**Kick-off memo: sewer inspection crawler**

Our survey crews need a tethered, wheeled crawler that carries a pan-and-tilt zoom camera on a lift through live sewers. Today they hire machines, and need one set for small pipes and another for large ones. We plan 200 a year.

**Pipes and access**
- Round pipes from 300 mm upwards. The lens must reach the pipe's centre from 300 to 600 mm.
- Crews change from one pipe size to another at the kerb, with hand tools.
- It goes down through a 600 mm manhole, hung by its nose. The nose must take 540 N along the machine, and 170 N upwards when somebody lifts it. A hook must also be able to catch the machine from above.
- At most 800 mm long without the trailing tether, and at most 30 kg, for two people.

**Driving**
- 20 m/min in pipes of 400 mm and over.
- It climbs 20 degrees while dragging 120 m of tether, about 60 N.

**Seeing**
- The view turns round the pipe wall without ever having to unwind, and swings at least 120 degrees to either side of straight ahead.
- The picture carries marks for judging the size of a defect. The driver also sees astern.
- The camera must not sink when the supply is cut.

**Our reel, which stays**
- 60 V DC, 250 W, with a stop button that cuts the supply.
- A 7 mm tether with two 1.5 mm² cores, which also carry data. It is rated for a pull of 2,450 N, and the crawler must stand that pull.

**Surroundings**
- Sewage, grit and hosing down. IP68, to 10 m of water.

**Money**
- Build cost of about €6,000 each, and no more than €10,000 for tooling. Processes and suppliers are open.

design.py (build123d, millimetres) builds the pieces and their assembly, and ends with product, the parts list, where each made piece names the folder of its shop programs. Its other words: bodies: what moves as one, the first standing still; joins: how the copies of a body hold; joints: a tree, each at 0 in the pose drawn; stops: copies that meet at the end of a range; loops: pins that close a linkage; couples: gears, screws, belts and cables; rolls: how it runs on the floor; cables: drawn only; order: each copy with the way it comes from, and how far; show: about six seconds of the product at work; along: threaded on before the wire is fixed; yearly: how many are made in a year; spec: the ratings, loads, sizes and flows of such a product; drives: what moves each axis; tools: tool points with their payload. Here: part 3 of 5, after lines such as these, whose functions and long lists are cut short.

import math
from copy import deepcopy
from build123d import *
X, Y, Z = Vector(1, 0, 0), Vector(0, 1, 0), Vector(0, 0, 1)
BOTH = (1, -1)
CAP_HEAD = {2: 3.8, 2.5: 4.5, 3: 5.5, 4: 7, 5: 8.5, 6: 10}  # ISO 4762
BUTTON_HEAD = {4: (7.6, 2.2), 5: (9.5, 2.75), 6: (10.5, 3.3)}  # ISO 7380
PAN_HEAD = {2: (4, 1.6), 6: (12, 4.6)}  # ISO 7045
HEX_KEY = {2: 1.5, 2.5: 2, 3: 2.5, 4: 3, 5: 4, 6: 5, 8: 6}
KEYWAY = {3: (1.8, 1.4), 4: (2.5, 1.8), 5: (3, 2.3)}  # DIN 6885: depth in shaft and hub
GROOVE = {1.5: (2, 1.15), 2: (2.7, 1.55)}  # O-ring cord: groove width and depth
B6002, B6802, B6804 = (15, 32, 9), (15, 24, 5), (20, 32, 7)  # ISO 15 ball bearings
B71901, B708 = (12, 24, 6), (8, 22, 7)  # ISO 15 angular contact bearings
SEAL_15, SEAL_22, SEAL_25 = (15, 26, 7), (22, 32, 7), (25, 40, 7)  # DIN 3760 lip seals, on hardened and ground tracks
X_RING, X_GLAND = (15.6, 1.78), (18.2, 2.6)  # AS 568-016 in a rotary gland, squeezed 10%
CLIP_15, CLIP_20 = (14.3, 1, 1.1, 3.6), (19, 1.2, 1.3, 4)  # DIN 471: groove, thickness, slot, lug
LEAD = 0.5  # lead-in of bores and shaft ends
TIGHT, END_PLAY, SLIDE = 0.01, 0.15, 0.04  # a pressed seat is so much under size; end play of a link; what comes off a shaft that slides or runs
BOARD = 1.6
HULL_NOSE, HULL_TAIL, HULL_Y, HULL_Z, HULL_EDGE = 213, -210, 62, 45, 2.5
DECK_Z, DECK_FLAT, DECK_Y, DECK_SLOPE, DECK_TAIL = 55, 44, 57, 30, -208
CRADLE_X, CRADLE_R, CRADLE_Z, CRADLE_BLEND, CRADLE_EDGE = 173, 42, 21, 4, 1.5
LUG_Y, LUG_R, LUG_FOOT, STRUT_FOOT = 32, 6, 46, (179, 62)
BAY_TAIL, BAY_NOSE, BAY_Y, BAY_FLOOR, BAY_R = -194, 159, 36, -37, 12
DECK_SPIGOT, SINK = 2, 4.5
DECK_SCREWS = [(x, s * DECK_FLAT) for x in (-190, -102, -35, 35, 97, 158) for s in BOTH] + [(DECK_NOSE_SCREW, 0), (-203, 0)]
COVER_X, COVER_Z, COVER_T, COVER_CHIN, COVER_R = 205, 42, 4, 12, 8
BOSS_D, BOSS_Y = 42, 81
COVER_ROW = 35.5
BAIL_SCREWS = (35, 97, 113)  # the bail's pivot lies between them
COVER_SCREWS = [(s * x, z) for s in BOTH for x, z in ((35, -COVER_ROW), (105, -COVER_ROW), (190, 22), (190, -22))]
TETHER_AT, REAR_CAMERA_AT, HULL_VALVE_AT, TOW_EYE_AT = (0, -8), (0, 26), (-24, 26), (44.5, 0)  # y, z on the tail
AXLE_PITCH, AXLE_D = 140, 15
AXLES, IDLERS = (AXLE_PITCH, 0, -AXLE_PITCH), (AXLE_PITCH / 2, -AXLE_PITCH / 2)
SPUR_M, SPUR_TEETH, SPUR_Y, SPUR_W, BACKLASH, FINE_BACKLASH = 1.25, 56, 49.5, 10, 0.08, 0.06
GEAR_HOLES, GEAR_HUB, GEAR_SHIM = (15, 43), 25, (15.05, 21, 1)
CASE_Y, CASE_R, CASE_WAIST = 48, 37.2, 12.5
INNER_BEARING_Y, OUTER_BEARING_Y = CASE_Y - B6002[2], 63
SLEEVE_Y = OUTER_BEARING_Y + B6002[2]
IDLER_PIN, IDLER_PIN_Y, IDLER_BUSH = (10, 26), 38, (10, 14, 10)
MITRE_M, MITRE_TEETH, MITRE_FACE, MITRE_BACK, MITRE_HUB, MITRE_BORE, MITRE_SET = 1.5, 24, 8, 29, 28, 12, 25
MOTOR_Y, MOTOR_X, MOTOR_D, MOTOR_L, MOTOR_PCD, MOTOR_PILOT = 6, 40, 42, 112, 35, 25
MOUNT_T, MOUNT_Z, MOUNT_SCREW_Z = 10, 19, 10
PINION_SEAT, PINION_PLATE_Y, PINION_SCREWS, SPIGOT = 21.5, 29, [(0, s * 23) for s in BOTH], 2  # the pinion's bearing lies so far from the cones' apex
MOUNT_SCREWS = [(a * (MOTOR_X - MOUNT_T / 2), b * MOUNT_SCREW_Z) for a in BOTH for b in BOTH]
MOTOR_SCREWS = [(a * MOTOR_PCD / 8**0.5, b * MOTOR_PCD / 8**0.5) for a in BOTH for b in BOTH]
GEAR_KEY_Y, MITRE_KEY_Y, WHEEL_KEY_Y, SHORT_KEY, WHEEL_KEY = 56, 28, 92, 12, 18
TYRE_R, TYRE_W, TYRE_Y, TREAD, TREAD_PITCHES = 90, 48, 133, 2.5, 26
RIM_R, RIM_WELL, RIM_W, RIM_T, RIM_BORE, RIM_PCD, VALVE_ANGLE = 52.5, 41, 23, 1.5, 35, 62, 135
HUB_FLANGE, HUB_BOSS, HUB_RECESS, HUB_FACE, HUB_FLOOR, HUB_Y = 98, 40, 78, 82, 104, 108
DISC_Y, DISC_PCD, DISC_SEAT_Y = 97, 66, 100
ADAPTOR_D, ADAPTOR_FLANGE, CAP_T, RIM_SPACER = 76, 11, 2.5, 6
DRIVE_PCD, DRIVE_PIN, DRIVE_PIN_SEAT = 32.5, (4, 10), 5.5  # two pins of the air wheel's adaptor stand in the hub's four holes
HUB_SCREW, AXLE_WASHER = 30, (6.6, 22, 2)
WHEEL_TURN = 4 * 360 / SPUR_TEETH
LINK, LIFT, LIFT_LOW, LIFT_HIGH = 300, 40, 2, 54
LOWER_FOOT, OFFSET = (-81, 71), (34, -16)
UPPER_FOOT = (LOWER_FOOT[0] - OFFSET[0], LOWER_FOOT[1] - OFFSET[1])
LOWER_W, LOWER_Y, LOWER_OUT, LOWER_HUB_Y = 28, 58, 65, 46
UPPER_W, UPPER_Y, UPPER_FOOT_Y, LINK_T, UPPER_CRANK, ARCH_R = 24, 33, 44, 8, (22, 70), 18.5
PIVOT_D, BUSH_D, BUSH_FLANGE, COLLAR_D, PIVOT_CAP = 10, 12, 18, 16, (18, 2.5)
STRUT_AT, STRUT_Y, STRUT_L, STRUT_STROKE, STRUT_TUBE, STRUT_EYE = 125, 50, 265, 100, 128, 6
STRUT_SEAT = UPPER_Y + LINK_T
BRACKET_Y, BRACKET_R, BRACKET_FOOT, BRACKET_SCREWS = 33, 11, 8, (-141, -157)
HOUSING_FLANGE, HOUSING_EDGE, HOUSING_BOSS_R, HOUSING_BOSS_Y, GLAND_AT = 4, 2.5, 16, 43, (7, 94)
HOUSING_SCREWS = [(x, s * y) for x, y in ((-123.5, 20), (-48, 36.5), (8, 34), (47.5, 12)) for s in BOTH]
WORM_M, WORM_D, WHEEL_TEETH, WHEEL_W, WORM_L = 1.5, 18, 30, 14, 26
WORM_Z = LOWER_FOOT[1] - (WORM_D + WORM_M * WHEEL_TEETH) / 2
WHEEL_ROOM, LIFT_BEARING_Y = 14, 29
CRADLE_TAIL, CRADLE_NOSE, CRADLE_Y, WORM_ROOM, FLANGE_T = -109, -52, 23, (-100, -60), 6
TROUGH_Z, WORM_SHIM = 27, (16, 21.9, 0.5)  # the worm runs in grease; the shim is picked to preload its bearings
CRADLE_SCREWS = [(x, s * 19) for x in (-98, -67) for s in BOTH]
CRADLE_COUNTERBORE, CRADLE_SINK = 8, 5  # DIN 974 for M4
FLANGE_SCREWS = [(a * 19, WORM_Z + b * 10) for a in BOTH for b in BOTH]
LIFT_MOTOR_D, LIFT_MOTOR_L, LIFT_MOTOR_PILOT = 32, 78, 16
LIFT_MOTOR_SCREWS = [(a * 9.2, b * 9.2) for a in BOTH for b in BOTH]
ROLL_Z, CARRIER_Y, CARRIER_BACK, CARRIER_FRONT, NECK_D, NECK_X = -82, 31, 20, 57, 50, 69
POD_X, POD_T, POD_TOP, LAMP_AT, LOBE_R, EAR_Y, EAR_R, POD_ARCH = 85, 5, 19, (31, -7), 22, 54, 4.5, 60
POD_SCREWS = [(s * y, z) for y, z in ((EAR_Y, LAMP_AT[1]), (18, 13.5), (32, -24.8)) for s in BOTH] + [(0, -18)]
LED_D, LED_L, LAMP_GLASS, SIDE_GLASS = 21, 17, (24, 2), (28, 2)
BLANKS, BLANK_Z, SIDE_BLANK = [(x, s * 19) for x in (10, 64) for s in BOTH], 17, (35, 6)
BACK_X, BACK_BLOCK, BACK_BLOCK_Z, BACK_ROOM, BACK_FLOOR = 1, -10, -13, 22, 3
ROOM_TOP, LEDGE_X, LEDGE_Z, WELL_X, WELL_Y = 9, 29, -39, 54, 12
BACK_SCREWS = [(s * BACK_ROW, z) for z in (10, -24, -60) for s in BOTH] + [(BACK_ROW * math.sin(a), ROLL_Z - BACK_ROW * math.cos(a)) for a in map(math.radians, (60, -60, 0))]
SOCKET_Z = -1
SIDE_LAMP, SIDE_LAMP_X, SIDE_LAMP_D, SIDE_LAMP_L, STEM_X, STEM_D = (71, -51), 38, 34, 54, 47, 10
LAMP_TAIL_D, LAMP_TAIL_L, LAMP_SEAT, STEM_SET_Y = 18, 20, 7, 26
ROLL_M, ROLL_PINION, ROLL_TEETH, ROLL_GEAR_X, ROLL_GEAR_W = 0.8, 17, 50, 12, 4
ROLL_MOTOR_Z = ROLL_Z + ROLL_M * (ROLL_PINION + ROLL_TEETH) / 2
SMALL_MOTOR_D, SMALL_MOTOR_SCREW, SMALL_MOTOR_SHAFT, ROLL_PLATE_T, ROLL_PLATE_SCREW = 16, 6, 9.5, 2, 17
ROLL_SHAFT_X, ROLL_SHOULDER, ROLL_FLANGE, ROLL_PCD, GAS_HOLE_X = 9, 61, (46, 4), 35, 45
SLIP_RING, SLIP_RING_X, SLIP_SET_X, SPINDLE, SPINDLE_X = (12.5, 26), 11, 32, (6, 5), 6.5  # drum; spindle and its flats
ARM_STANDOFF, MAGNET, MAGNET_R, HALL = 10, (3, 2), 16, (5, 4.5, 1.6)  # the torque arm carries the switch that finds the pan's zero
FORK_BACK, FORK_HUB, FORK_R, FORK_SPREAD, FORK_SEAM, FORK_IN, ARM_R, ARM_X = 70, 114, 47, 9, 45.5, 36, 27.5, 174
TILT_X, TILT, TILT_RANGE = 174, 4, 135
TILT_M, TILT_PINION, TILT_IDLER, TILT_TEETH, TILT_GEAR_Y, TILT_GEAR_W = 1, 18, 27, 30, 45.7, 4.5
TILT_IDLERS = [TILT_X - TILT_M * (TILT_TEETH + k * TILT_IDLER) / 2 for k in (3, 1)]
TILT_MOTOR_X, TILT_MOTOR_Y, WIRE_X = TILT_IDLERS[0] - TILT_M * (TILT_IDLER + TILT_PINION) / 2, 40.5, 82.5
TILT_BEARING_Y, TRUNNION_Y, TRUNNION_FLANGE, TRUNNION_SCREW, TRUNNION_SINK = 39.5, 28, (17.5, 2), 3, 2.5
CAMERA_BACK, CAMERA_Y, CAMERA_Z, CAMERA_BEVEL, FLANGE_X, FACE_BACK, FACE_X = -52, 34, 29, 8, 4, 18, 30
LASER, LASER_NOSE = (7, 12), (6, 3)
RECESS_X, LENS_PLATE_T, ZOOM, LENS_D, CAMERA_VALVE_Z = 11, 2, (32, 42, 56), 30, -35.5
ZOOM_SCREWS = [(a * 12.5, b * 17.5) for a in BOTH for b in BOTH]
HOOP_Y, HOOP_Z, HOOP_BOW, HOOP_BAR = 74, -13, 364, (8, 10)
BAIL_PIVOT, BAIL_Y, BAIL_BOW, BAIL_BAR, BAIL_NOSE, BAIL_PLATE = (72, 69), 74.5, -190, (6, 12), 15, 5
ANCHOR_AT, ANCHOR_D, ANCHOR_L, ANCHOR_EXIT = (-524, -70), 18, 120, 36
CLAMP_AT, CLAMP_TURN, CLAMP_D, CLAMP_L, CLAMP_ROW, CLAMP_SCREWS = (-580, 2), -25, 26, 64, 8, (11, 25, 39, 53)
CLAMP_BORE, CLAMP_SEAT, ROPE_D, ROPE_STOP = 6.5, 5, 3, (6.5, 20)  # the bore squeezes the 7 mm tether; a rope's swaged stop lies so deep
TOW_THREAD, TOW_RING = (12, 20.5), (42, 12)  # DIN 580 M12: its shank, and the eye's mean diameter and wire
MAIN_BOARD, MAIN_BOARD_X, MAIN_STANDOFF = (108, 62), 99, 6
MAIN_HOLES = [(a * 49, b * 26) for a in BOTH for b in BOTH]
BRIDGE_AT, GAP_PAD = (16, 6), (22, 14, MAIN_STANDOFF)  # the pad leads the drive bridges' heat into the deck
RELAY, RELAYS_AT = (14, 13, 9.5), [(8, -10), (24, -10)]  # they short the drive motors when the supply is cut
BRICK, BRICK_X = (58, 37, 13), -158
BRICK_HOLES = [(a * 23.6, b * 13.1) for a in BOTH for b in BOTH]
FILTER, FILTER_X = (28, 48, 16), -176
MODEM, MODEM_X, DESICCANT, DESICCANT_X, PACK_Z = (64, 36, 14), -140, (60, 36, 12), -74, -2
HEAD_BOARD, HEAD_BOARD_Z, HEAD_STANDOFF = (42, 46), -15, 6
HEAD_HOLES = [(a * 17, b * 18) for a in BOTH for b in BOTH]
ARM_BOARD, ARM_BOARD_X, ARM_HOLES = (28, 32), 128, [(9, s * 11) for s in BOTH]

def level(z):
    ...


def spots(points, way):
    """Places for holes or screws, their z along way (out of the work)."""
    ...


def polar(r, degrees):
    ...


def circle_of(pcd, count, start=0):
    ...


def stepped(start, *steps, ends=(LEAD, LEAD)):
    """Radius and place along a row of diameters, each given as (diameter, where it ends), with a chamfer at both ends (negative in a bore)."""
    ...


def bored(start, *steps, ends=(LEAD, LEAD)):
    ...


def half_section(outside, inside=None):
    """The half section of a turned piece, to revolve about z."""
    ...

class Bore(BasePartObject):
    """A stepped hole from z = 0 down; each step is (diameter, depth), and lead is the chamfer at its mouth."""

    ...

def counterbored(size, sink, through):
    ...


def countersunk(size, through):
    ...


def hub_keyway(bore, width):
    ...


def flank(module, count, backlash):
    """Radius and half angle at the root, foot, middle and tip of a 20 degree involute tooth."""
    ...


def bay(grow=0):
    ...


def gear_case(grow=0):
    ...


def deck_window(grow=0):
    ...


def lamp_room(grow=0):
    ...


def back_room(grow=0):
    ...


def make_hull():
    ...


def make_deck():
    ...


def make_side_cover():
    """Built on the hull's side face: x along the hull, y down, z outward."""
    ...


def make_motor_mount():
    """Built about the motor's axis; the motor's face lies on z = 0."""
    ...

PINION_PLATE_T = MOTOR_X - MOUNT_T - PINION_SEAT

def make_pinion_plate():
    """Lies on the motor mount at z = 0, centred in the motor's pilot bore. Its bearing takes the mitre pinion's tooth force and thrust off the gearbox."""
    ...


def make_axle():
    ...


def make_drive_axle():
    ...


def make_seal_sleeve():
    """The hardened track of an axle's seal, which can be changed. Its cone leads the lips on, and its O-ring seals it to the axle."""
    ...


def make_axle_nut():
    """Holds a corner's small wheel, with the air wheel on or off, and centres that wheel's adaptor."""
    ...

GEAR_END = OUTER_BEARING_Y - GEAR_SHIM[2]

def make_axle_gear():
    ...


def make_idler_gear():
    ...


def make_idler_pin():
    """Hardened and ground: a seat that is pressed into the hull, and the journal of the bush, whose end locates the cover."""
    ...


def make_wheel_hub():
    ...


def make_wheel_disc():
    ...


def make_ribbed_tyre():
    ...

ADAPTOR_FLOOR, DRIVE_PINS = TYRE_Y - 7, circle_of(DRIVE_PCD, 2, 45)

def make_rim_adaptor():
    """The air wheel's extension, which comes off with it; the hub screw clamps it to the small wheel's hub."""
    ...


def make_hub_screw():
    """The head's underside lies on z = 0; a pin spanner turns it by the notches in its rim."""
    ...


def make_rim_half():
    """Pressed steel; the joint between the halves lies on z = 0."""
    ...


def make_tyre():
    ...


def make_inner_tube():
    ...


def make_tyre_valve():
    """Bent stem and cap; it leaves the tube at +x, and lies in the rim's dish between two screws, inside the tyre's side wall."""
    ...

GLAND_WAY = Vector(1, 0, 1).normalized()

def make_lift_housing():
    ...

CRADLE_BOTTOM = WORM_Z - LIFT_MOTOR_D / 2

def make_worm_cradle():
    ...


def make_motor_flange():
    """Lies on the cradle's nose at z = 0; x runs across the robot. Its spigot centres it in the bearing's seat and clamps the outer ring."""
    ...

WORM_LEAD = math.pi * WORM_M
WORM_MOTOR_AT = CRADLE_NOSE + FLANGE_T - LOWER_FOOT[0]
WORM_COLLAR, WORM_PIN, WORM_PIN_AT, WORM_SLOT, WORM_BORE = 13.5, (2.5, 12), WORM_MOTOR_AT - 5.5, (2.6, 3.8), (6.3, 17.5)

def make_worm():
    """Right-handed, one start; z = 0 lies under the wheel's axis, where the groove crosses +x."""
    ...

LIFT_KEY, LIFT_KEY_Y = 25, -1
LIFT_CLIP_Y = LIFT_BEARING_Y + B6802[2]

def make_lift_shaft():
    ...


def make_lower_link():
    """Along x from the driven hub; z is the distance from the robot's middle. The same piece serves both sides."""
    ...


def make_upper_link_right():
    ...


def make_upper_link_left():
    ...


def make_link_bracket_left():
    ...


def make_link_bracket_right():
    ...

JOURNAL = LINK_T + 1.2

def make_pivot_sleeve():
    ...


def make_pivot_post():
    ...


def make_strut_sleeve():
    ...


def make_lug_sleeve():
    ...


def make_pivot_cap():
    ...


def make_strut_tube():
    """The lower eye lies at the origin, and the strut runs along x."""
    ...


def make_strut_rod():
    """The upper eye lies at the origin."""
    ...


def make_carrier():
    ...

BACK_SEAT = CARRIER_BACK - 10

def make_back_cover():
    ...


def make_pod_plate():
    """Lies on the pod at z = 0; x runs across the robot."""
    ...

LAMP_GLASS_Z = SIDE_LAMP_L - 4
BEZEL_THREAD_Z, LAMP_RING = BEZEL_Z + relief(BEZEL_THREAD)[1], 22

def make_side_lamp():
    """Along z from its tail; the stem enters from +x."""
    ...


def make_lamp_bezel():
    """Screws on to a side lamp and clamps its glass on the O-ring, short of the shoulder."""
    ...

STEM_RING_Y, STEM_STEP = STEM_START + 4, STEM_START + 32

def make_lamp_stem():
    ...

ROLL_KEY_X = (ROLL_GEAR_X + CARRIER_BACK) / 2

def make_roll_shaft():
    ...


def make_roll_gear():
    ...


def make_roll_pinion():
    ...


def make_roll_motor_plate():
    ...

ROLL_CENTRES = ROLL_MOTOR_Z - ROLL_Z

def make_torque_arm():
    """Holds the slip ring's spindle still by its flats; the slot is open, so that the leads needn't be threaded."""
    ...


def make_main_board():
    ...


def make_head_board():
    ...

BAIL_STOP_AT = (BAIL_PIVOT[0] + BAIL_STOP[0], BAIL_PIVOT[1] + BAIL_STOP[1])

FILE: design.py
def bail_bracket(hand):
    """Flat: x along the hull, y up. It is countersunk from its outer side, which is z = 0 on the left one."""
    (x, z), (aft, a, b) = BAIL_PIVOT, BAIL_SCREWS
    with BuildPart() as bracket:
        with BuildSketch() as flat:
            Polygon((aft - 7, COVER_ROW - 7), (b + 7, COVER_ROW - 7), (b + 7, COVER_ROW + 8), (a, z + 7), (x - 8, z + 7), (x - 18, z - 6), (x - 18, COVER_ROW + 7), (aft - 7, COVER_ROW + 7), align=None)
            fillet(flat.vertices(), 5)
        extrude(amount=BAIL_PLATE)
        with Locations((x, z, BAIL_PLATE)):
            Bore((5, BAIL_PLATE))
        with Locations((*BAIL_STOP_AT, BAIL_PLATE)):
            Bore((4, BAIL_PLATE))
        with Locations(*spots([(u, COVER_ROW, BAIL_PLATE * (hand == "right")) for u in BAIL_SCREWS], Z if hand == "right" else -Z)):
            countersunk(4, BAIL_PLATE)
    return bracket.part


def make_bail_bracket_left():
    return bail_bracket("left")


def make_bail_bracket_right():
    return bail_bracket("right")


BAIL_BUSH_L = BAIL_Y + BAIL_BAR[0] / 2 + 0.5 - HULL_Y - COVER_T - BAIL_PLATE


def make_bail_bush():
    with BuildPart() as bush:
        revolve(half_section(stepped(0, (7, BAIL_BUSH_L), ends=(0, 0)), stepped(0, (5.2, BAIL_BUSH_L), ends=(0, 0))), Axis.Z)
    return bush.part


def make_tether_anchor():
    """The tether ends in this tube: its aramid is potted there, and its cores are spliced to the plug's lead."""
    with BuildPart() as tube:
        revolve(half_section(stepped(0, (ANCHOR_D, ANCHOR_L), ends=(1, 1))), Axis.Z)
        with Locations((0, 0, ANCHOR_L)):
            Bore((13, ANCHOR_L - ANCHOR_EXIT + 6))
        with Locations(*spots([(0, -ANCHOR_D / 2, ANCHOR_EXIT)], -Y)):
            Bore((10, ANCHOR_D / 2))
    return tube.part


def make_clamp_half():
    """Two of them grip the tether along z. Each holds one leg of the bridle by its stop, so that the reel's pull runs straight through."""
    with BuildPart() as half:
        revolve(half_section(stepped(0, (CLAMP_D, CLAMP_L), ends=(1.5, 1.5)), bored(0, (CLAMP_BORE, CLAMP_L))), Axis.Z)
        split(bisect_by=Plane.YZ)
        with Locations((CLAMP_ROW, 0, CLAMP_L)):
            Bore((ROPE_STOP[0], CLAMP_L - ROPE_STOP[1]), (ROPE_D + 0.3, CLAMP_L))
        with Locations(*spots([(CLAMP_D / 2, CLAMP_ROW, z) for z in CLAMP_SCREWS], X)):
            counterbored(3, CLAMP_D / 2 - CLAMP_SEAT, CLAMP_D / 2)
        with Locations(*spots([(0, -CLAMP_ROW, z) for z in CLAMP_SCREWS], -X)):
            Bore((3, CLAMP_D / 2))
    return half.part


# ================================================================ standard parts and bought units
def turned(outside, inside=None):
    with BuildPart() as piece:
        revolve(half_section(outside, inside), Axis.Z)
    return piece.part


def make_ring(bore, outside, thick, edge=0):
    return turned(stepped(0, (outside, thick), ends=(edge, edge)), stepped(0, (bore, thick), ends=(0, 0)) if bore else None)


def make_screw(kind, size, length):
    shank = [(0.38 * size, -length), (size / 2, 0.12 * size - length)]
    if kind == "ISO4762":
        r, top, key = CAP_HEAD[size] / 2, size, HEX_KEY[size]
        head = [(size / 2, 0), (r, 0), (r, 0.9 * top), (r - 0.1 * top, top)]
    elif kind == "ISO10642":
        top, key = 0, 0.64 * size
        head = [(size / 2, -0.62 * size), (1.12 * size, 0)]
    elif kind == "ISO4026":
        top, key, head = 0, size / 2, [(size / 2, 0)]
    else:
        (d, top), key = (BUTTON_HEAD if kind == "ISO7380" else PAN_HEAD)[size], 0.62 * size
        rim = 0.15 if kind == "ISO7380" else 0.45
        head = [(size / 2, 0), (d / 2, 0), (d / 2, rim * top), (0.42 * d, (0.5 + rim / 2) * top), (0.26 * d, top)]
    with BuildPart() as screw:
        revolve(half_section(shank + head), Axis.Z)
        with BuildSketch(level(top)):
            if kind == "ISO7045":
                Rectangle(0.95 * size, 0.2 * size)
                Rectangle(0.2 * size, 0.95 * size)
            else:
                RegularPolygon(key / 2, 6, major_radius=False)
        extrude(amount=-0.42 * size, mode=Mode.SUBTRACT)
    return screw.part


def make_bearing(size):
    """Inner and outer ring; the outer one carries the balls and seals."""
    bore, outside, width = size
    land = bore + 0.32 * (outside - bore)
    return make_ring(bore, land, width), make_ring(land + 0.6, outside, width, 0.3)


def make_lip_seal(size):
    """Two sprung lips back to back, with grease between them: one faces the gas fill, the other the sewage."""
    r, h, w = size[0] / 2, (size[1] - size[0]) / 2, size[2]
    case = [(1, 0.1), (0.93, 0), (0.76, 0), (0.72, 0.05), (0.72, 0.42)]
    lip = [(0.3, 0.42), (0.26, 0.34), (0.36, 0.2), (0.3, 0.03), (0.2, 0.03), (0, 0.2), (0.2, 0.42)]
    half = [(r + a * h, b * w) for a, b in case] + [(r + a * w, b * w) for a, b in lip]
    with BuildPart() as seal:
        with BuildSketch(Plane.XZ):
            Polygon(*half, *[(x, w - z) for x, z in half[::-1]], align=None)
        revolve(axis=Axis.Z)
    return seal.part


def make_circlip(size):
    groove, thick, _, lug = size
    with BuildPart() as clip:
        with BuildSketch():
            with Locations((0, 0.12 * lug)):
                Circle(groove / 2 + lug / 2)
            with Locations((0, -groove / 2)):
                Rectangle(2.8 * lug, 2 * lug)
            Circle(groove / 2 + lug, mode=Mode.INTERSECT)
            Circle(groove / 2, mode=Mode.SUBTRACT)
            Rectangle(0.9 * lug, groove + lug, align=(Align.CENTER, Align.MAX), mode=Mode.SUBTRACT)
            with Locations(*[(s * 0.95 * lug, -groove / 2 - 0.25 * lug) for s in BOTH]):
                Circle(0.22 * lug, mode=Mode.SUBTRACT)
        extrude(amount=thick)
    return clip.part


def make_key(width, length):
    """DIN 6885 A; it lies on x = 0 and runs along z."""
    with BuildPart() as key:
        with BuildSketch(Plane.YZ):
            SlotOverall(length, width, rotation=90)
        extrude(amount=width)
    return key.part


def make_cord_ring(outline, grow, cord):
    """An O-ring as it lies in the groove of a face at z = 0."""
    path = level(cord / 2 - GROOVE[cord][1]) * outline(grow).faces()[0].outer_wire()
    with BuildPart() as ring:
        with BuildSketch(Plane(path @ 0, z_dir=path % 0)):
            Circle(cord / 2)
        sweep(path=path)
    return ring.part


def make_o_ring(bore, cord):
    with BuildPart() as ring:
        Torus((bore + cord) / 2, cord / 2)
    return ring.part


def make_x_ring():
    """Four lobes, as it lies in its gland round a trunnion."""
    cord = X_RING[1]
    with BuildPart() as ring:
        with BuildSketch(Plane.XZ):
            with Locations(((AXLE_D + X_GLAND[0]) / 4, 0)):
                Rectangle(0.72 * cord, 0.72 * cord)
                with GridLocations(0.6 * cord, 0.6 * cord, 2, 2):
                    Circle(0.2 * cord)
        revolve(axis=Axis.Z)
    return ring.part


def make_flanged_bush():
    return turned(stepped(-1, (BUSH_FLANGE, 0), (BUSH_D, 6), ends=(0, 0.4)), stepped(-1, (PIVOT_D + 0.02, 6), ends=(0, 0)))


def make_standoff(size, length, flats):
    with BuildPart() as post:
        with BuildSketch():
            RegularPolygon(flats / 2, 6, major_radius=False)
        extrude(amount=length)
        revolve(half_section(stepped(-6, (size, 0), ends=(0.3, 0))), Axis.Z)
        with Locations((0, 0, length)):
            Bore((size, length - 0.8))
    return post.part


def make_gear_motor(d, length, pilot, high, shaft, holes, size, deep):
    """Gearbox, motor and encoder in one case; the face lies on z = 0 and the shaft points up."""
    with BuildPart() as case:
        revolve(half_section(stepped(-length, (0.8 * d, -0.88 * length), (d - 0.4, -0.45 * length), (d, 0), (pilot, high), ends=(1, 0.3))), Axis.Z)
        with Locations((0, 0, high)):
            Bore((shaft + 0.1, high + 6))
        with Locations(*holes):
            Bore((size, deep))
    return case.part


def make_motor_shaft(d, length, key=0, flat=0, pin_at=0):
    with BuildPart() as shaft:
        revolve(half_section(stepped(-5.9, (d, length), ends=(0, 0.3))), Axis.Z)
        if key:  # its key comes fitted
            with Locations((d / 2 - KEYWAY[key][0], 0, MOTOR_X - MITRE_KEY_Y + MOTOR_Y)):
                add(make_key(key, SHORT_KEY))
        if flat:
            with Locations((d / 2 - flat, 0, length)):
                Box(d, d, 2 * d, align=(Align.MIN, Align.CENTER, Align.MAX), mode=Mode.SUBTRACT)
        if pin_at:
            with Locations(*spots([(d / 2, 0, pin_at)], X)):
                Bore((WORM_PIN[0], d))
    return shaft.part


def mitre(*hub):
    """The cone's apex lies at the origin and the hub at +z; a tooth and the keyway lie on +x."""
    r, m, lean = MITRE_M * MITRE_TEETH / 2, MITRE_M, math.sqrt(0.5)
    cone = r / lean
    small = 1 - MITRE_FACE / cone
    on_back = lambda h, k=1: (k * (r + h * lean), k * (r - h * lean))
    count = MITRE_TEETH / lean
    gap = [polar(p, 180 / count - a) for p, a in flank(m, count, 0.12)]
    gap = [(h - cone, t) for h, t in gap] + [(2 * m, gap[-1][1] + 0.5 * m)]
    gap = gap + [(h, -t) for h, t in gap[::-1]]
    with BuildPart() as space:
        loft([Face(Wire.make_polygon([(on_back(h, k)[0], k * t, on_back(h, k)[1]) for h, t in gap])) for k in (small - 0.08, 1.06)], ruled=True)
    with BuildPart() as gear:
        toe, heel = on_back(-2.7 * m, small), on_back(-1.6 * m)
        outside = [toe, on_back(m, small), on_back(m), heel, (heel[0], heel[1] + 1), *stepped(heel[1] + 1, *hub, ends=(0, LEAD))]
        revolve(half_section(outside, bored(toe[1], (MITRE_BORE, hub[-1][1]))), Axis.Z)
        with PolarLocations(0, MITRE_TEETH, start_angle=180 / MITRE_TEETH):
            add(space.part, mode=Mode.SUBTRACT)
        hub_keyway(MITRE_BORE, 4)
    return gear.part


def make_mitre_gear():
    with BuildPart() as gear:
        add(mitre((MITRE_HUB, MITRE_BACK)))
        with Locations(*spots([(MITRE_HUB / 2, 0, MITRE_SET)], X)):
            Bore((4, MITRE_HUB / 2))
    return gear.part


def make_mitre_pinion():
    return mitre((23.5, PINION_SEAT), (B6804[0] + TIGHT, PINION_SEAT + B6804[2]))


WHEEL_SET, WHEEL_HUB, WORM_CENTRES = (WHEEL_W / 2 + WHEEL_ROOM) / 2, 28, LOWER_FOOT[1] - WORM_Z


def hobbed_flank(r, z, s):
    """The angle from a tooth's middle to its flank on side s, as a hob of the worm's shape leaves it at radius r and so far from the middle plane."""
    pitch, cuts = WORM_M * WHEEL_TEETH / 2, []
    for turn in (math.radians(k) for k in range(-35, 36)):
        under = WORM_CENTRES - r * math.cos(turn)
        high = math.hypot(under, z) - WORM_D / 2
        if high <= 1.3 * WORM_M:
            thread_side = WORM_LEAD / 4 - high * math.tan(math.radians(20)) - s * WORM_LEAD * math.atan2(z, under) / math.tau
            cuts.append(turn + (thread_side - r * math.sin(turn)) / pitch)
    return s * (180 / WHEEL_TEETH - math.degrees(max(cuts)))


def throated_section(z):
    throat = lambda high: WORM_CENTRES - math.sqrt(max((WORM_D / 2 + high) ** 2 - z**2, 0))
    root, tip = throat(1.25 * WORM_M), min(throat(-WORM_M), WORM_M * (WHEEL_TEETH + 3) / 2)
    radii = [root + part * (tip - root) for part in (0, 0.25, 0.6, 1)]
    flanks, edges = {s: [(r, hobbed_flank(r, z, s)) for r in radii] for s in BOTH}, []
    for k in range(WHEEL_TEETH):
        rising, falling, beyond = ([(*polar(r, a + 360 * n / WHEEL_TEETH), z) for r, a in flanks[s]] for n, s in ((k, -1), (k, 1), (k + 1, -1)))
        edges += [Edge.make_spline(rising), Edge.make_line(rising[-1], falling[-1]), Edge.make_spline(falling[::-1]), Edge.make_line(falling[0], beyond[0])]
    return Face(Wire(edges))


def make_worm_wheel():
    """Throated: its gaps wrap round the worm, so that the flanks touch along lines. A tooth and the keyway lie on +x."""
    start, end = -WHEEL_W / 2, WHEEL_ROOM - 0.2
    with BuildPart() as wheel:
        loft([throated_section(WHEEL_W * k / 6) for k in range(-3, 4)])
        revolve(half_section(stepped(-start, (WHEEL_HUB, end), ends=(0, LEAD))), Axis.Z)
        revolve(half_section(bored(start, (AXLE_D, end))), Axis.Z, mode=Mode.SUBTRACT)
        hub_keyway(AXLE_D, 5)
        with Locations(*spots([(-WHEEL_HUB / 2, 0, WHEEL_SET)], -X)):
            Bore((4, WHEEL_HUB / 2))
    return wheel.part


def make_angle_sensor():
    """Hollow-shaft potentiometer: case and keyed rotor."""
    with BuildPart() as rotor:
        add(make_ring(AXLE_D + 0.05, 22, 5.6))
        hub_keyway(AXLE_D, 5)
    return make_ring(22.2, 30, 6), rotor.part


def make_slip_ring():
    with BuildPart() as spindle:
        revolve(half_section(stepped(SPINDLE_X, (SPINDLE[0], SLIP_RING_X + 5.9), ends=(0.3, 0))), Axis.Z)
        with Locations(*[(0, s * SPINDLE[0] / 2, SLIP_RING_X) for s in BOTH]):
            Box(SPINDLE[0], SPINDLE[0] - SPINDLE[1], SLIP_RING_X, align=(Align.CENTER, Align.CENTER, Align.MAX), mode=Mode.SUBTRACT)
    end = SLIP_RING_X + SLIP_RING[1]
    return turned(stepped(SLIP_RING_X, (SLIP_RING[0], end), ends=(0, 0.3)), [(3.05, SLIP_RING_X), (3.05, SLIP_RING_X + 6), (0, SLIP_RING_X + 6), (0, end)]), spindle.part


def make_led_lamp():
    return turned(stepped(0, (LED_D, LED_L), ends=(0.5, 0)), [(0, 0), (0, 7), (1.5, 6.6), (2.4, 5), (4, 5), (7.6, 10.5), (LED_D / 2 - 0.6, LED_L)])


def make_laser():
    return turned(stepped(-LASER[1], (LASER[0], -LASER_NOSE[1]), (LASER_NOSE[0], 0), ends=(0.3, 0.3)))


def make_zoom_module():
    """The front of its body lies on z = 0."""
    with BuildPart() as module:
        with BuildSketch():
            RectangleRounded(*ZOOM[:2], 3)
        extrude(amount=-ZOOM[2])
        top = FACE_BACK + 4 - RECESS_X
        revolve(half_section(stepped(0, (LENS_D, top), ends=(0, 0.5)), [(0, 0), (0, top - 2), (5, top - 2.4), (9, top - 3.4), (LENS_D / 2 - 3, top)]), Axis.Z)
        with Locations(*ZOOM_SCREWS):
            Bore((2, 5))
    return module.part


def make_fitting(thread, long, flats, thick, barrel, bore=0, deep=0):
    """A threaded stub under z = 0, a hexagon on it, and a round barrel of (diameter, end) steps."""
    with BuildPart() as fitting:
        revolve(half_section(stepped(-long, (thread, thick / 2), *barrel, ends=(LEAD, 1))), Axis.Z)
        with BuildSketch():
            RegularPolygon(flats / 2, 6, major_radius=False)
        extrude(amount=thick)
        if bore:
            with Locations((0, 0, barrel[-1][1])):
                Bore((bore, deep))
    return fitting.part


def make_cable_gland():
    with BuildPart() as gland:
        add(make_fitting(16, 6, 18, 5, [(15, 7), (17, 21)]))
        with BuildSketch(level(7)):
            RegularPolygon(9, 6, major_radius=False)
        extrude(amount=8)
        Cylinder(4.1, 60, mode=Mode.SUBTRACT)
    return gland.part


def make_plug(thread, long, nut, body, end):
    return turned(stepped(-long, (thread, 0), (nut, 0.3 * end), (body - 2, 0.35 * end), (body, 0.75 * end), (0.75 * body, end), ends=(LEAD, 1)))


def make_eye_bolt(size, long, collar, ring, wire):
    with BuildPart() as eye:
        revolve(half_section(stepped(-long, (size, 0), (collar, wire / 2 + 1), ends=(LEAD, 1))), Axis.Z)
        with Locations(Pos(0, 0, ring / 2 + wire / 2 + 0.5) * Rot(90, 0, 0)):
            Torus(ring / 2, wire / 2)
    return eye.part


def make_block(size, holes=(), hole=3.4):
    with BuildPart() as block:
        Box(*size, align=(Align.CENTER, Align.CENTER, Align.MIN))
        fillet(block.edges().filter_by(Axis.Z), 2)
        if holes:
            with Locations(*[(x, y, size[2]) for x, y in holes]):
                Bore((hole, size[2]))
    return block.part


def make_spring_pin(d, length):
    """ISO 8752, as it sits in its hole; it runs down from z = 0."""
    with BuildPart() as pin:
        revolve(half_section(stepped(-length, (d, 0), ends=(0.2, 0.2)), stepped(-length, (0.6 * d, 0), ends=(0, 0))), Axis.Z)
        Box(0.3, d, length, align=(Align.CENTER, Align.MAX, Align.MAX), mode=Mode.SUBTRACT)
    return pin.part


def make_dowel(d, length):
    return turned(stepped(0, (d, length), ends=(d / 10, d / 10)))


BASE = Pos(0, 0, TYRE_R) * Rot(0, 0, -90)
FLIP = Rot(180, 0, 0)


def frame(origin, z_dir, x_dir=None, on=BASE):
    return on * Plane(origin, x_dir=x_dir, z_dir=z_dir).location


def across(x, z, s, x_dir=Z, on=BASE):
    """On an axis across the robot: z is the distance from the middle toward side s."""
    return frame((x, 0, z), s * Y, x_dir, on)


def lifted(start, length):
    return start[0] + polar(length, LIFT)[0], start[1] + polar(length, LIFT)[1]


def up(z):
    return Pos(0, 0, z)


OUTER = [across(x, 0, s) * Rot(0, 0, WHEEL_TURN) for s in BOTH for x in (AXLE_PITCH, -AXLE_PITCH)]
MIDDLE = [across(0, 0, s) for s in BOTH]
WHEELS = OUTER + MIDDLE
IDLE = [across(x, 0, s) * Rot(0, 0, 180 / SPUR_TEETH) for s in BOTH for x in IDLERS]
SIDES = [frame((0, s * HULL_Y, 0), s * Y, s * X) for s in BOTH]
MOTORS = [frame((s * MOTOR_X, s * MOTOR_Y, 0), -s * X, -Z) for s in BOTH]
MOTOR_SHAFTS = [p * Rot(0, 0, 180 / MITRE_TEETH) for p in MOTORS]
PINION_PLATES = [p * up(MOUNT_T) for p in MOTORS]
MITRES = [p * up(MOTOR_Y) for p in MIDDLE]
TAIL = [frame((HULL_TAIL, *at), -X, Y) for at in (TETHER_AT, REAR_CAMERA_AT, HULL_VALVE_AT)]
UNDER_DECK = BASE * up(HULL_Z - DECK_SPIGOT) * FLIP
MAIN = UNDER_DECK * Pos(MAIN_BOARD_X, 0, MAIN_STANDOFF)

RISE = Vector(polar(1, LIFT)[0], 0, polar(1, LIFT)[1])
UPPER_TOP, STRUT_TOP = lifted(UPPER_FOOT, LINK), lifted(UPPER_FOOT, STRUT_AT)
LOWER = [across(*LOWER_FOOT, s, RISE) for s in BOTH]
UPPER = [across(*UPPER_FOOT, s, RISE) for s in BOTH]
STRUT_WAY = Vector(STRUT_TOP[0] - STRUT_FOOT[0], 0, STRUT_TOP[1] - STRUT_FOOT[1])
STRUT_FEET = [across(*STRUT_FOOT, s, STRUT_WAY) for s in BOTH]
STRUT_TOPS = [across(*STRUT_TOP, s, STRUT_WAY) for s in BOTH]
WORM_TURN = (270 - LIFT) * WHEEL_TEETH % 360
WORM = frame((LOWER_FOOT[0], 0, WORM_Z), X, Z) * Rot(0, 0, WORM_TURN)
WORM_ENDS = [WORM * up(WORM_ROOM[0] - LOWER_FOOT[0] - B708[2]), WORM * up(WORM_ROOM[1] - LOWER_FOOT[0])]
FLANGE = frame((CRADLE_NOSE, 0, WORM_Z), X, Y)
LIFT_MOTOR = FLANGE * up(FLANGE_T) * FLIP
GLAND = frame((GLAND_AT[0], 0, GLAND_AT[1]), GLAND_WAY, Y)
# pivots of the links: the frame of each collar's seat
FOOT_PIVOTS = [p * up(UPPER_FOOT_Y - 2) for p in UPPER]
TOP_PIVOTS = [p * Pos(LINK, 0, CARRIER_Y) for p in UPPER]
POST_PIVOTS = [p * Pos(LINK, 0, CARRIER_Y) for p in LOWER]
BUSHES = [p * up(2) for p in FOOT_PIVOTS + TOP_PIVOTS] + [p * Pos(LINK, 0, LOWER_Y) for p in LOWER]
CAPS = [p * up(JOURNAL - 1) for p in BUSHES] + [p * up(LOWER_Y) for p in LOWER]
STRUT_PINS = [p * up(STRUT_Y + STRUT_EYE / 2 + 0.1) for p in STRUT_FEET + STRUT_TOPS]

CARRIER = BASE * Pos(UPPER_TOP[0], 0, UPPER_TOP[1])
BACK, POD = (frame((x, 0, 0), X, Y, CARRIER) for x in (CARRIER_BACK, POD_X))
SIDE_LAMPS = [frame((SIDE_LAMP_X, s * SIDE_LAMP[0], SIDE_LAMP[1]), X, -s * Y, CARRIER) for s in BOTH]
LAMP_FACES = [POD * Pos(s * LAMP_AT[0], LAMP_AT[1]) for s in BOTH] + [p * up(LAMP_GLASS_Z) for p in SIDE_LAMPS]

STEMS = [across(STEM_X, SIDE_LAMP[1], s, on=CARRIER) for s in BOTH]
HEAD = frame((LEDGE_X - HEAD_STANDOFF - BOARD, 0, HEAD_BOARD_Z), X, Y, CARRIER)  # its chips face the ledge, and all its sockets the back cover
SOCKET = frame((BACK_BLOCK, 0, SOCKET_Z), -X, Y, CARRIER)
ROLL_MOTOR = frame((CARRIER_BACK, 0, ROLL_MOTOR_Z), -X, Y, CARRIER)
ROLL_ROTOR = ROLL_MOTOR * Rot(0, 0, -90)
TORQUE_ARM = ROLL_MOTOR * up(ROLL_PLATE_T + ARM_STANDOFF)
ROLL = frame((0, 0, ROLL_Z), X, Z, CARRIER)
FORK = CARRIER * up(ROLL_Z)
ARM = frame((ARM_BOARD_X, FORK_SEAM, 0), Y, X, FORK)
TILT_MOTOR = across(TILT_MOTOR_X, 0, -1, on=FORK) * up(TILT_MOTOR_Y)
TILT_TRAIN = [across(x, 0, -1, X, FORK) * Rot(0, 0, way * TILT * TILT_TEETH / count)
              for x, way, count in ((TILT_MOTOR_X, 1, TILT_PINION), (TILT_IDLERS[0], -1, TILT_IDLER), (TILT_IDLERS[1], 1, TILT_IDLER))]
CAMERA = FORK * Pos(TILT_X, 0, 0) * Rot(0, TILT, 0)
TRUNNIONS = [across(0, 0, s, on=CAMERA) for s in BOTH]
RECESS, FACE = (frame((x, 0, 0), X, Y, CAMERA) for x in (RECESS_X, FACE_BACK))

HOOP = BASE * up(HOOP_Z)
BAIL_SEAT = HULL_Y + COVER_T + BAIL_PLATE
BAIL_PINS = [across(*BAIL_PIVOT, s) * up(BAIL_SEAT) for s in BOTH]
ANCHOR = frame((*ANCHOR_AT, ANCHOR_D / 2 - TYRE_R), Y, Z)
CLAMP = frame((*CLAMP_AT, CLAMP_D / 2 - TYRE_R), polar(-1, CLAMP_TURN), polar(1, CLAMP_TURN + 90))
CLAMP_HALVES = [CLAMP, CLAMP * Rot(0, 0, 180)]
TOW_EYES = [frame((HULL_TAIL, s * TOW_EYE_AT[0], TOW_EYE_AT[1]), -X, Z) for s in BOTH]
WALL_PACKS = [frame((x, BAY_Y, PACK_Z), -Y, X) for x in (MODEM_X, DESICCANT_X)]


def pattern(frames, points, z=0):
    return [p * Pos(x, y, z) for p in frames for x, y in points]


if __name__ == "__main__":
    def many(piece, places):
        return [place * piece for place in places]

    def screws(name, places):
        kind, size, length = name.replace("M", "").replace("x", " ").split()
        return many(make_screw(kind, float(size), float(length)), places)

    axle_inner, axle_outer = make_bearing(B6002)
    thin_inner, thin_outer = make_bearing(B6802)
    roll_inner, roll_outer = make_bearing(B6804)
    tail_inner, tail_outer = make_bearing(B708)
    nose_inner, nose_outer = make_bearing(B71901)
    sensor_case, sensor_rotor = make_angle_sensor()
    slip_drum, slip_spindle = make_slip_ring()
    small_holes = [(s * SMALL_MOTOR_SCREW, 0) for s in BOTH]
    axle_bearings = [p * up(y) for y in (INNER_BEARING_Y, OUTER_BEARING_Y) for p in WHEELS]
    thin_bearings = [p * up(LIFT_BEARING_Y) for p in LOWER] + [p * up(TILT_BEARING_Y) for p in TRUNNIONS]
    roll_bearings = [ROLL * up(x) for x in (CARRIER_BACK, ROLL_SHOULDER - B6804[2])]
    pinion_bearings = [p * up(PINION_PLATE_T - B6804[2]) for p in PINION_PLATES]
    plate_holes = [(s * ROLL_PLATE_SCREW, 0) for s in BOTH]
    ring_height = GROOVE[1.5][1] - 1.5 / 2
    key_floor = AXLE_D / 2 - KEYWAY[5][0]
    turn_over = Rot(0, 0, 2 * VALVE_ANGLE) * FLIP
    cover_screws = [(x, -z) for x, z in COVER_SCREWS]
    assembly = Compound(children=[
        BASE * make_hull(),  # Hull-1
        BASE * make_deck(),  # Deck-1
        BASE * up(HULL_Z) * make_cord_ring(bay, 3, 2),  # Deck seal-1
        *screws("ISO4762 M4x12", pattern([BASE], DECK_SCREWS, DECK_Z - SINK)),  # Deck screw
        *many(make_side_cover(), SIDES),  # Side cover
        *many(make_cord_ring(gear_case, 2.3, 1.5), SIDES),  # Cover seal
        *screws("ISO10642 M4x12", [p * Pos(x, y, COVER_T) for p, s in zip(SIDES, BOTH) for x, y in cover_screws + [(-s * x, -COVER_ROW) for x in BAIL_SCREWS]]),  # Cover screw
        *many(make_motor_mount(), MOTORS),  # Motor mount
        *screws("ISO4762 M4x14", [across(x, z, s) * up(CASE_Y - SINK) for s in BOTH for x, z in MOUNT_SCREWS]),  # Mount screw
        *many(make_gear_motor(MOTOR_D, MOTOR_L, MOTOR_PILOT, 2.5, MITRE_BORE, MOTOR_SCREWS, 4, 8), MOTORS),  # Drive motor
        *many(make_motor_shaft(MITRE_BORE - 0.02, 25, key=4), MOTOR_SHAFTS),  # Drive motor shaft
        *screws("ISO4762 M4x12", pattern(MOTORS, MOTOR_SCREWS, MOUNT_T - SINK)),  # Drive motor screw
        *many(make_pinion_plate(), PINION_PLATES),  # Pinion plate
        *screws("ISO4762 M4x10", pattern(PINION_PLATES, PINION_SCREWS, PINION_PLATE_T - SINK)),  # Pinion plate screw
        *many(roll_inner, pinion_bearings),  # Pinion bearing inner ring
        *many(roll_outer, pinion_bearings),  # Pinion bearing outer ring
        *many(make_mitre_pinion(), [p * up(MOTOR_X) * FLIP for p in MOTOR_SHAFTS]),  # Mitre pinion
        *many(make_mitre_gear(), MITRES),  # Mitre gear
        *screws("ISO4026 M4x6", [p * Pos(MITRE_BORE / 2 + 4 - KEYWAY[4][0] + 6, 0, MITRE_SET) * Rot(0, 90, 0) for p in MITRES]),  # Mitre set screw
        *many(make_key(4, SHORT_KEY), [p * Pos(MITRE_BORE / 2 - KEYWAY[4][0], 0, MITRE_KEY_Y) for p in MIDDLE]),  # Mitre key
        *many(make_axle(), OUTER),  # Axle
        *many(make_drive_axle(), MIDDLE),  # Drive axle
        *many(axle_inner, axle_bearings),  # Axle bearing inner ring
        *many(axle_outer, axle_bearings),  # Axle bearing outer ring
        *many(make_lip_seal(SEAL_22), [p * up(BOSS_Y - SEAL_22[2] - 0.4) for p in WHEELS]),  # Axle seal
        *many(make_seal_sleeve(), WHEELS),  # Seal sleeve
        *many(make_o_ring(AXLE_D, 1.5), [p * up(SLEEVE_Y + GROOVE[1.5][0] / 2) for p in WHEELS]),  # Sleeve seal
        *many(make_key(5, SHORT_KEY), [p * Pos(key_floor, 0, GEAR_KEY_Y) for p in WHEELS]),  # Short key
        *many(make_key(5, WHEEL_KEY), [p * Pos(key_floor, 0, WHEEL_KEY_Y) for p in WHEELS]),  # Wheel key
        *many(make_axle_gear(), WHEELS),  # Axle gear
        *many(make_ring(*GEAR_SHIM), [p * up(GEAR_END) for p in WHEELS]),  # Gear shim
        *many(make_idler_gear(), IDLE),  # Idler gear
        *many(make_ring(*IDLER_BUSH, 0.4), [p * up(SPUR_Y) for p in IDLE]),  # Idler bush
        *many(make_idler_pin(), IDLE),  # Idler pin
        *many(make_wheel_hub(), WHEELS),  # Wheel hub
        *many(make_ribbed_tyre(), WHEELS),  # Ribbed tyre
        *many(make_wheel_disc(), WHEELS),  # Wheel disc
        *screws("ISO4762 M5x10", pattern(WHEELS, circle_of(DISC_PCD, 3), DISC_SEAT_Y)),  # Disc screw
        *many(make_ring(*AXLE_WASHER), [p * up(HUB_FLOOR) for p in MIDDLE]),  # Axle washer
        *screws("ISO7380 M6x12", [p * up(HUB_FLOOR + AXLE_WASHER[2]) for p in MIDDLE]),  # Axle screw
        *many(make_axle_nut(), [p * up(HUB_FLOOR) for p in OUTER]),  # Axle nut
        *many(make_rim_adaptor(), OUTER),  # Rim adaptor
        *many(make_dowel(*DRIVE_PIN), pattern(OUTER, DRIVE_PINS, HUB_Y + DRIVE_PIN_SEAT - DRIVE_PIN[1])),  # Drive pin
        *many(make_hub_screw(), [p * up(TYRE_Y + RIM_T) for p in OUTER]),  # Hub screw
        *many(make_rim_half(), [p * up(TYRE_Y) * half for p in OUTER for half in (Pos(), turn_over)]),  # Rim half
        *many(make_tyre(), [p * up(TYRE_Y) for p in OUTER]),  # Tyre
        *many(make_inner_tube(), [p * up(TYRE_Y) for p in OUTER]),  # Inner tube
        *many(make_tyre_valve(), [p * up(TYRE_Y) * Rot(0, 0, VALVE_ANGLE) for p in OUTER]),  # Tyre valve
        *many(make_ring(6.4, 11, RIM_SPACER, 0.5), pattern(OUTER, circle_of(RIM_PCD, 4), TYRE_Y + RIM_T)),  # Rim spacer
        *screws("ISO4762 M6x20", pattern(OUTER, circle_of(RIM_PCD, 4), TYRE_Y + RIM_T + RIM_SPACER)),  # Rim screw
        TAIL[0] * make_fitting(20, 14, 24, 4, [(18, 12)], 12, 10),  # Tether socket-1
        TAIL[0] * up(12) * make_plug(12, 8, 22, 18, 50),  # Tether plug-1
        TAIL[1] * make_fitting(16, 14, 20, 4, [(19, 14)], 12, 1.5),  # Rear camera-1
        *many(make_fitting(5, 5, 8, 4, [(7.5, 13)]), [TAIL[2], frame((FLANGE_X, 0, CAMERA_VALVE_Z), -X, Y, CAMERA)]),  # Gas valve
        *many(make_eye_bolt(*TOW_THREAD, 30, *TOW_RING), TOW_EYES),  # Towing eye
        ANCHOR * make_tether_anchor(),  # Tether anchor-1
        *many(make_clamp_half(), CLAMP_HALVES),  # Clamp half
        *screws("ISO4762 M3x12", [p * Pos(CLAMP_SEAT, CLAMP_ROW, z) * Rot(0, 90, 0) for p in CLAMP_HALVES for z in CLAMP_SCREWS]),  # Clamp screw
        MAIN * make_main_board(),  # Main board-1
        *many(make_block(RELAY), pattern([MAIN], RELAYS_AT, BOARD)),  # Brake relay
        MAIN * Pos(*BRIDGE_AT, -MAIN_STANDOFF) * make_block(GAP_PAD),  # Gap pad-1
        *many(make_standoff(3, MAIN_STANDOFF, 5.5), pattern([MAIN], MAIN_HOLES, -MAIN_STANDOFF)),  # Main standoff
        *screws("ISO4762 M3x6", pattern([MAIN], MAIN_HOLES, BOARD)),  # Main board screw
        UNDER_DECK * Pos(BRICK_X, 0) * make_block(BRICK, BRICK_HOLES),  # Converter-1
        *screws("ISO4762 M3x20", pattern([UNDER_DECK * Pos(BRICK_X, 0)], BRICK_HOLES, BRICK[2])),  # Converter screw
        BASE * Pos(FILTER_X, 0, BAY_FLOOR) * make_block(FILTER),  # Line filter-1
        WALL_PACKS[0] * make_block(MODEM),  # Modem-1
        WALL_PACKS[1] * make_block(DESICCANT),  # Desiccant-1
        BASE * make_lift_housing(),  # Lift housing-1
        BASE * up(DECK_Z) * make_cord_ring(deck_window, 3, 1.5),  # Housing seal-1
        *screws("ISO4762 M3x10", pattern([BASE], HOUSING_SCREWS, DECK_Z + HOUSING_FLANGE)),  # Housing screw
        GLAND * make_cable_gland(),  # Cable gland-1
        BASE * make_worm_cradle(),  # Worm cradle-1
        *screws("ISO4762 M4x35", [BASE * Pos(x, y, CRADLE_BOTTOM + CRADLE_SINK) * FLIP for x, y in CRADLE_SCREWS]),  # Cradle screw
        FLANGE * make_motor_flange(),  # Motor flange-1
        *screws("ISO4762 M3x12", pattern([FLANGE], [(y, z - WORM_Z) for y, z in FLANGE_SCREWS], FLANGE_T)),  # Flange screw
        LIFT_MOTOR * make_gear_motor(LIFT_MOTOR_D, LIFT_MOTOR_L, LIFT_MOTOR_PILOT, 2, 6, LIFT_MOTOR_SCREWS, 3, 6),  # Lift motor-1
        WORM * up(WORM_MOTOR_AT) * FLIP * make_motor_shaft(6, 20, pin_at=WORM_MOTOR_AT - WORM_PIN_AT),  # Lift motor shaft-1
        *screws("ISO4762 M3x8", pattern([LIFT_MOTOR], LIFT_MOTOR_SCREWS, FLANGE_T - 3.2)),  # Lift motor screw
        WORM * make_worm(),  # Worm-1
        WORM * Pos(WORM_PIN[1] / 2, 0, WORM_PIN_AT) * Rot(0, 90, 0) * make_spring_pin(*WORM_PIN),  # Worm pin-1
        WORM_ENDS[0] * up(-WORM_SHIM[2]) * make_ring(*WORM_SHIM),  # Worm shim-1
        WORM_ENDS[0] * tail_inner,  # Worm tail bearing inner ring-1
        WORM_ENDS[0] * tail_outer,  # Worm tail bearing outer ring-1
        WORM_ENDS[1] * nose_inner,  # Worm nose bearing inner ring-1
        WORM_ENDS[1] * nose_outer,  # Worm nose bearing outer ring-1
        LOWER[0] * make_lift_shaft(),  # Lift shaft-1
        LOWER[0] * make_worm_wheel(),  # Worm wheel-1
        LOWER[0] * Pos(key_floor, 0, LIFT_KEY_Y) * make_key(5, LIFT_KEY),  # Lift key-1
        *screws("ISO4026 M4x6", [LOWER[0] * Pos(-AXLE_D / 2 - 6, 0, WHEEL_SET) * Rot(0, -90, 0)]),  # Wheel set screw
        across(*LOWER_FOOT, 1) * up(-WHEEL_ROOM) * sensor_case,  # Lift sensor-1
        LOWER[0] * up(0.2 - WHEEL_ROOM) * sensor_rotor,  # Lift sensor rotor-1
        *many(thin_inner, thin_bearings),  # Thin bearing inner ring
        *many(thin_outer, thin_bearings),  # Thin bearing outer ring
        *many(make_circlip(CLIP_15), [p * up(LIFT_CLIP_Y + 0.1) for p in LOWER]),  # Circlip
        *many(make_lip_seal(SEAL_15), [p * up(HOUSING_BOSS_Y - SEAL_15[2]) for p in LOWER]),  # Shaft seal
        *many(make_lower_link(), LOWER),  # Lower link
        UPPER[0] * make_upper_link_left(),  # Left upper link-1
        UPPER[1] * make_upper_link_right(),  # Right upper link-1
        BASE * make_link_bracket_left(),  # Left link bracket-1
        BASE * make_link_bracket_right(),  # Right link bracket-1
        *screws("ISO4762 M4x25", pattern([BASE], [(x, s * DECK_FLAT) for s in BOTH for x in BRACKET_SCREWS], DECK_Z + BRACKET_FOOT)),  # Bracket screw
        *many(make_pivot_sleeve(), FOOT_PIVOTS + TOP_PIVOTS),  # Pivot sleeve
        *many(make_pivot_post(), POST_PIVOTS),  # Pivot post
        *many(make_flanged_bush(), BUSHES),  # Link bush
        *many(make_pivot_cap(), CAPS),  # Pivot cap
        *screws("ISO7045 M6x20", [p * up(PIVOT_CAP[1]) for p in CAPS[0:2]]),  # Foot pivot screw
        *screws("ISO7045 M6x25", [p * up(PIVOT_CAP[1]) for p in CAPS[2:4]]),  # Top pivot screw
        *screws("ISO7045 M6x50", [p * up(PIVOT_CAP[1]) for p in CAPS[4:6]]),  # Post screw
        *screws("ISO7045 M6x16", [p * up(PIVOT_CAP[1]) for p in CAPS[6:8]]),  # Lift shaft screw
        *many(make_strut_tube(), [p * up(STRUT_Y) for p in STRUT_FEET]),  # Strut tube
        *many(make_strut_rod(), [p * up(STRUT_Y) for p in STRUT_TOPS]),  # Strut rod
        *many(make_lug_sleeve(), [p * up(CRADLE_R) for p in STRUT_FEET]),  # Lug sleeve
        *many(make_strut_sleeve(), [p * up(STRUT_SEAT) for p in STRUT_TOPS]),  # Strut sleeve
        *many(make_ring(5.3, 10, 1), STRUT_PINS),  # Pin washer
        *screws("ISO7380 M5x20", [p * up(1) for p in STRUT_PINS]),  # Strut screw
        CARRIER * make_carrier(),  # Carrier-1
        CARRIER * make_back_cover(),  # Back cover-1
        BACK * make_cord_ring(back_room, 2, 1.5),  # Back seal-1
        *screws("ISO4762 M2.5x16", [frame((BACK_SEAT, y, z), -X, on=CARRIER) for y, z in BACK_SCREWS]),  # Back screw
        *screws("ISO4762 M3x4", pattern([CARRIER], BLANKS, BLANK_Z)),  # Blanking screw
        *screws("ISO4026 M3x4", [across(*SIDE_BLANK, s, on=CARRIER) * up(CARRIER_Y) for s in BOTH]),  # Side blank
        SOCKET * make_fitting(16, BACK_SEAT - BACK_BLOCK, 19, 3, [(15, 7)], 12, 6),  # Head socket-1
        SOCKET * up(7) * make_plug(12, 5, 17, 15, 20),  # Head plug-1
        POD * make_pod_plate(),  # Pod plate-1
        POD * make_cord_ring(lamp_room, 3.2, 1.5),  # Pod seal-1
        *screws("ISO4762 M3x10", pattern([POD], POD_SCREWS, POD_T - 1.5)),  # Pod screw
        *many(make_led_lamp(), [p * up(-LED_L) for p in LAMP_FACES]),  # Lamp unit
        *many(make_ring(0, *LAMP_GLASS), LAMP_FACES[:2]),  # Lamp glass
        *many(make_side_lamp(), SIDE_LAMPS),  # Side lamp
        *many(make_o_ring(LAMP_RING, 1.5), [p * up(-ring_height) for p in LAMP_FACES[2:]]),  # Lamp seal
        *many(make_ring(0, *SIDE_GLASS), LAMP_FACES[2:]),  # Side glass
        *many(make_lamp_bezel(), SIDE_LAMPS),  # Lamp bezel
        *many(make_lamp_stem(), STEMS),  # Lamp stem
        *many(make_o_ring(7.5, 1.5), [p * up(STEM_RING_Y) for p in STEMS]),  # Stem seal
        *screws("ISO4026 M4x5", [frame((STEM_X + STEM_D / 2 - 0.02 + 5, s * STEM_SET_Y, SIDE_LAMP[1]), X, on=CARRIER) for s in BOTH]),  # Stem set screw
        HEAD * make_head_board(),  # Head board-1
        *many(make_standoff(2.5, HEAD_STANDOFF, 5), [p * FLIP for p in pattern([HEAD], HEAD_HOLES, BOARD + HEAD_STANDOFF)]),  # Head standoff
        *screws("ISO4762 M2.5x5", [p * FLIP for p in pattern([HEAD], HEAD_HOLES)]),  # Head board screw
        ROLL_MOTOR * make_roll_motor_plate(),  # Pan motor plate-1
        *many(make_standoff(2.5, ARM_STANDOFF, 5), pattern([ROLL_MOTOR], plate_holes, ROLL_PLATE_T)),  # Arm standoff
        TORQUE_ARM * make_torque_arm(),  # Torque arm-1
        *screws("ISO4762 M2.5x8", pattern([TORQUE_ARM], plate_holes, ROLL_PLATE_T)),  # Torque arm screw
        TORQUE_ARM * Pos(0, ROLL_CENTRES - MAGNET_R, -HALL[2]) * make_block(HALL),  # Pan switch-1
        ROLL_MOTOR * make_gear_motor(SMALL_MOTOR_D, 32, 6, 1, 3, small_holes, 2, 4.5),  # Pan motor-1
        ROLL_ROTOR * make_motor_shaft(3, SMALL_MOTOR_SHAFT, flat=0.5),  # Pan motor shaft-1
        TILT_MOTOR * make_gear_motor(SMALL_MOTOR_D, 58, 6, 1, 3, small_holes, 2, 4.5),  # Tilt motor-1
        TILT_TRAIN[0] * up(TILT_MOTOR_Y) * make_motor_shaft(3, SMALL_MOTOR_SHAFT, flat=0.5),  # Tilt motor shaft-1
        *screws("ISO7045 M2x6", pattern([ROLL_MOTOR], small_holes, ROLL_PLATE_T) + pattern([TILT_MOTOR], small_holes, FORK_SEAM - TILT_MOTOR_Y - 1.8)),  # Small motor screw
        ROLL_ROTOR * up(CARRIER_BACK - ROLL_GEAR_X - ROLL_GEAR_W) * make_roll_pinion(),  # Pan pinion-1
        ROLL * make_roll_shaft(),  # Pan shaft-1
        ROLL * make_roll_gear(),  # Pan gear-1
        ROLL * Pos(MAGNET_R, 0, ROLL_GEAR_X) * make_ring(0, *MAGNET),  # Pan magnet-1
        ROLL * Pos(B6804[0] / 2 - KEYWAY[3][0], 0, ROLL_KEY_X) * make_key(3, 6),  # Pan key-1
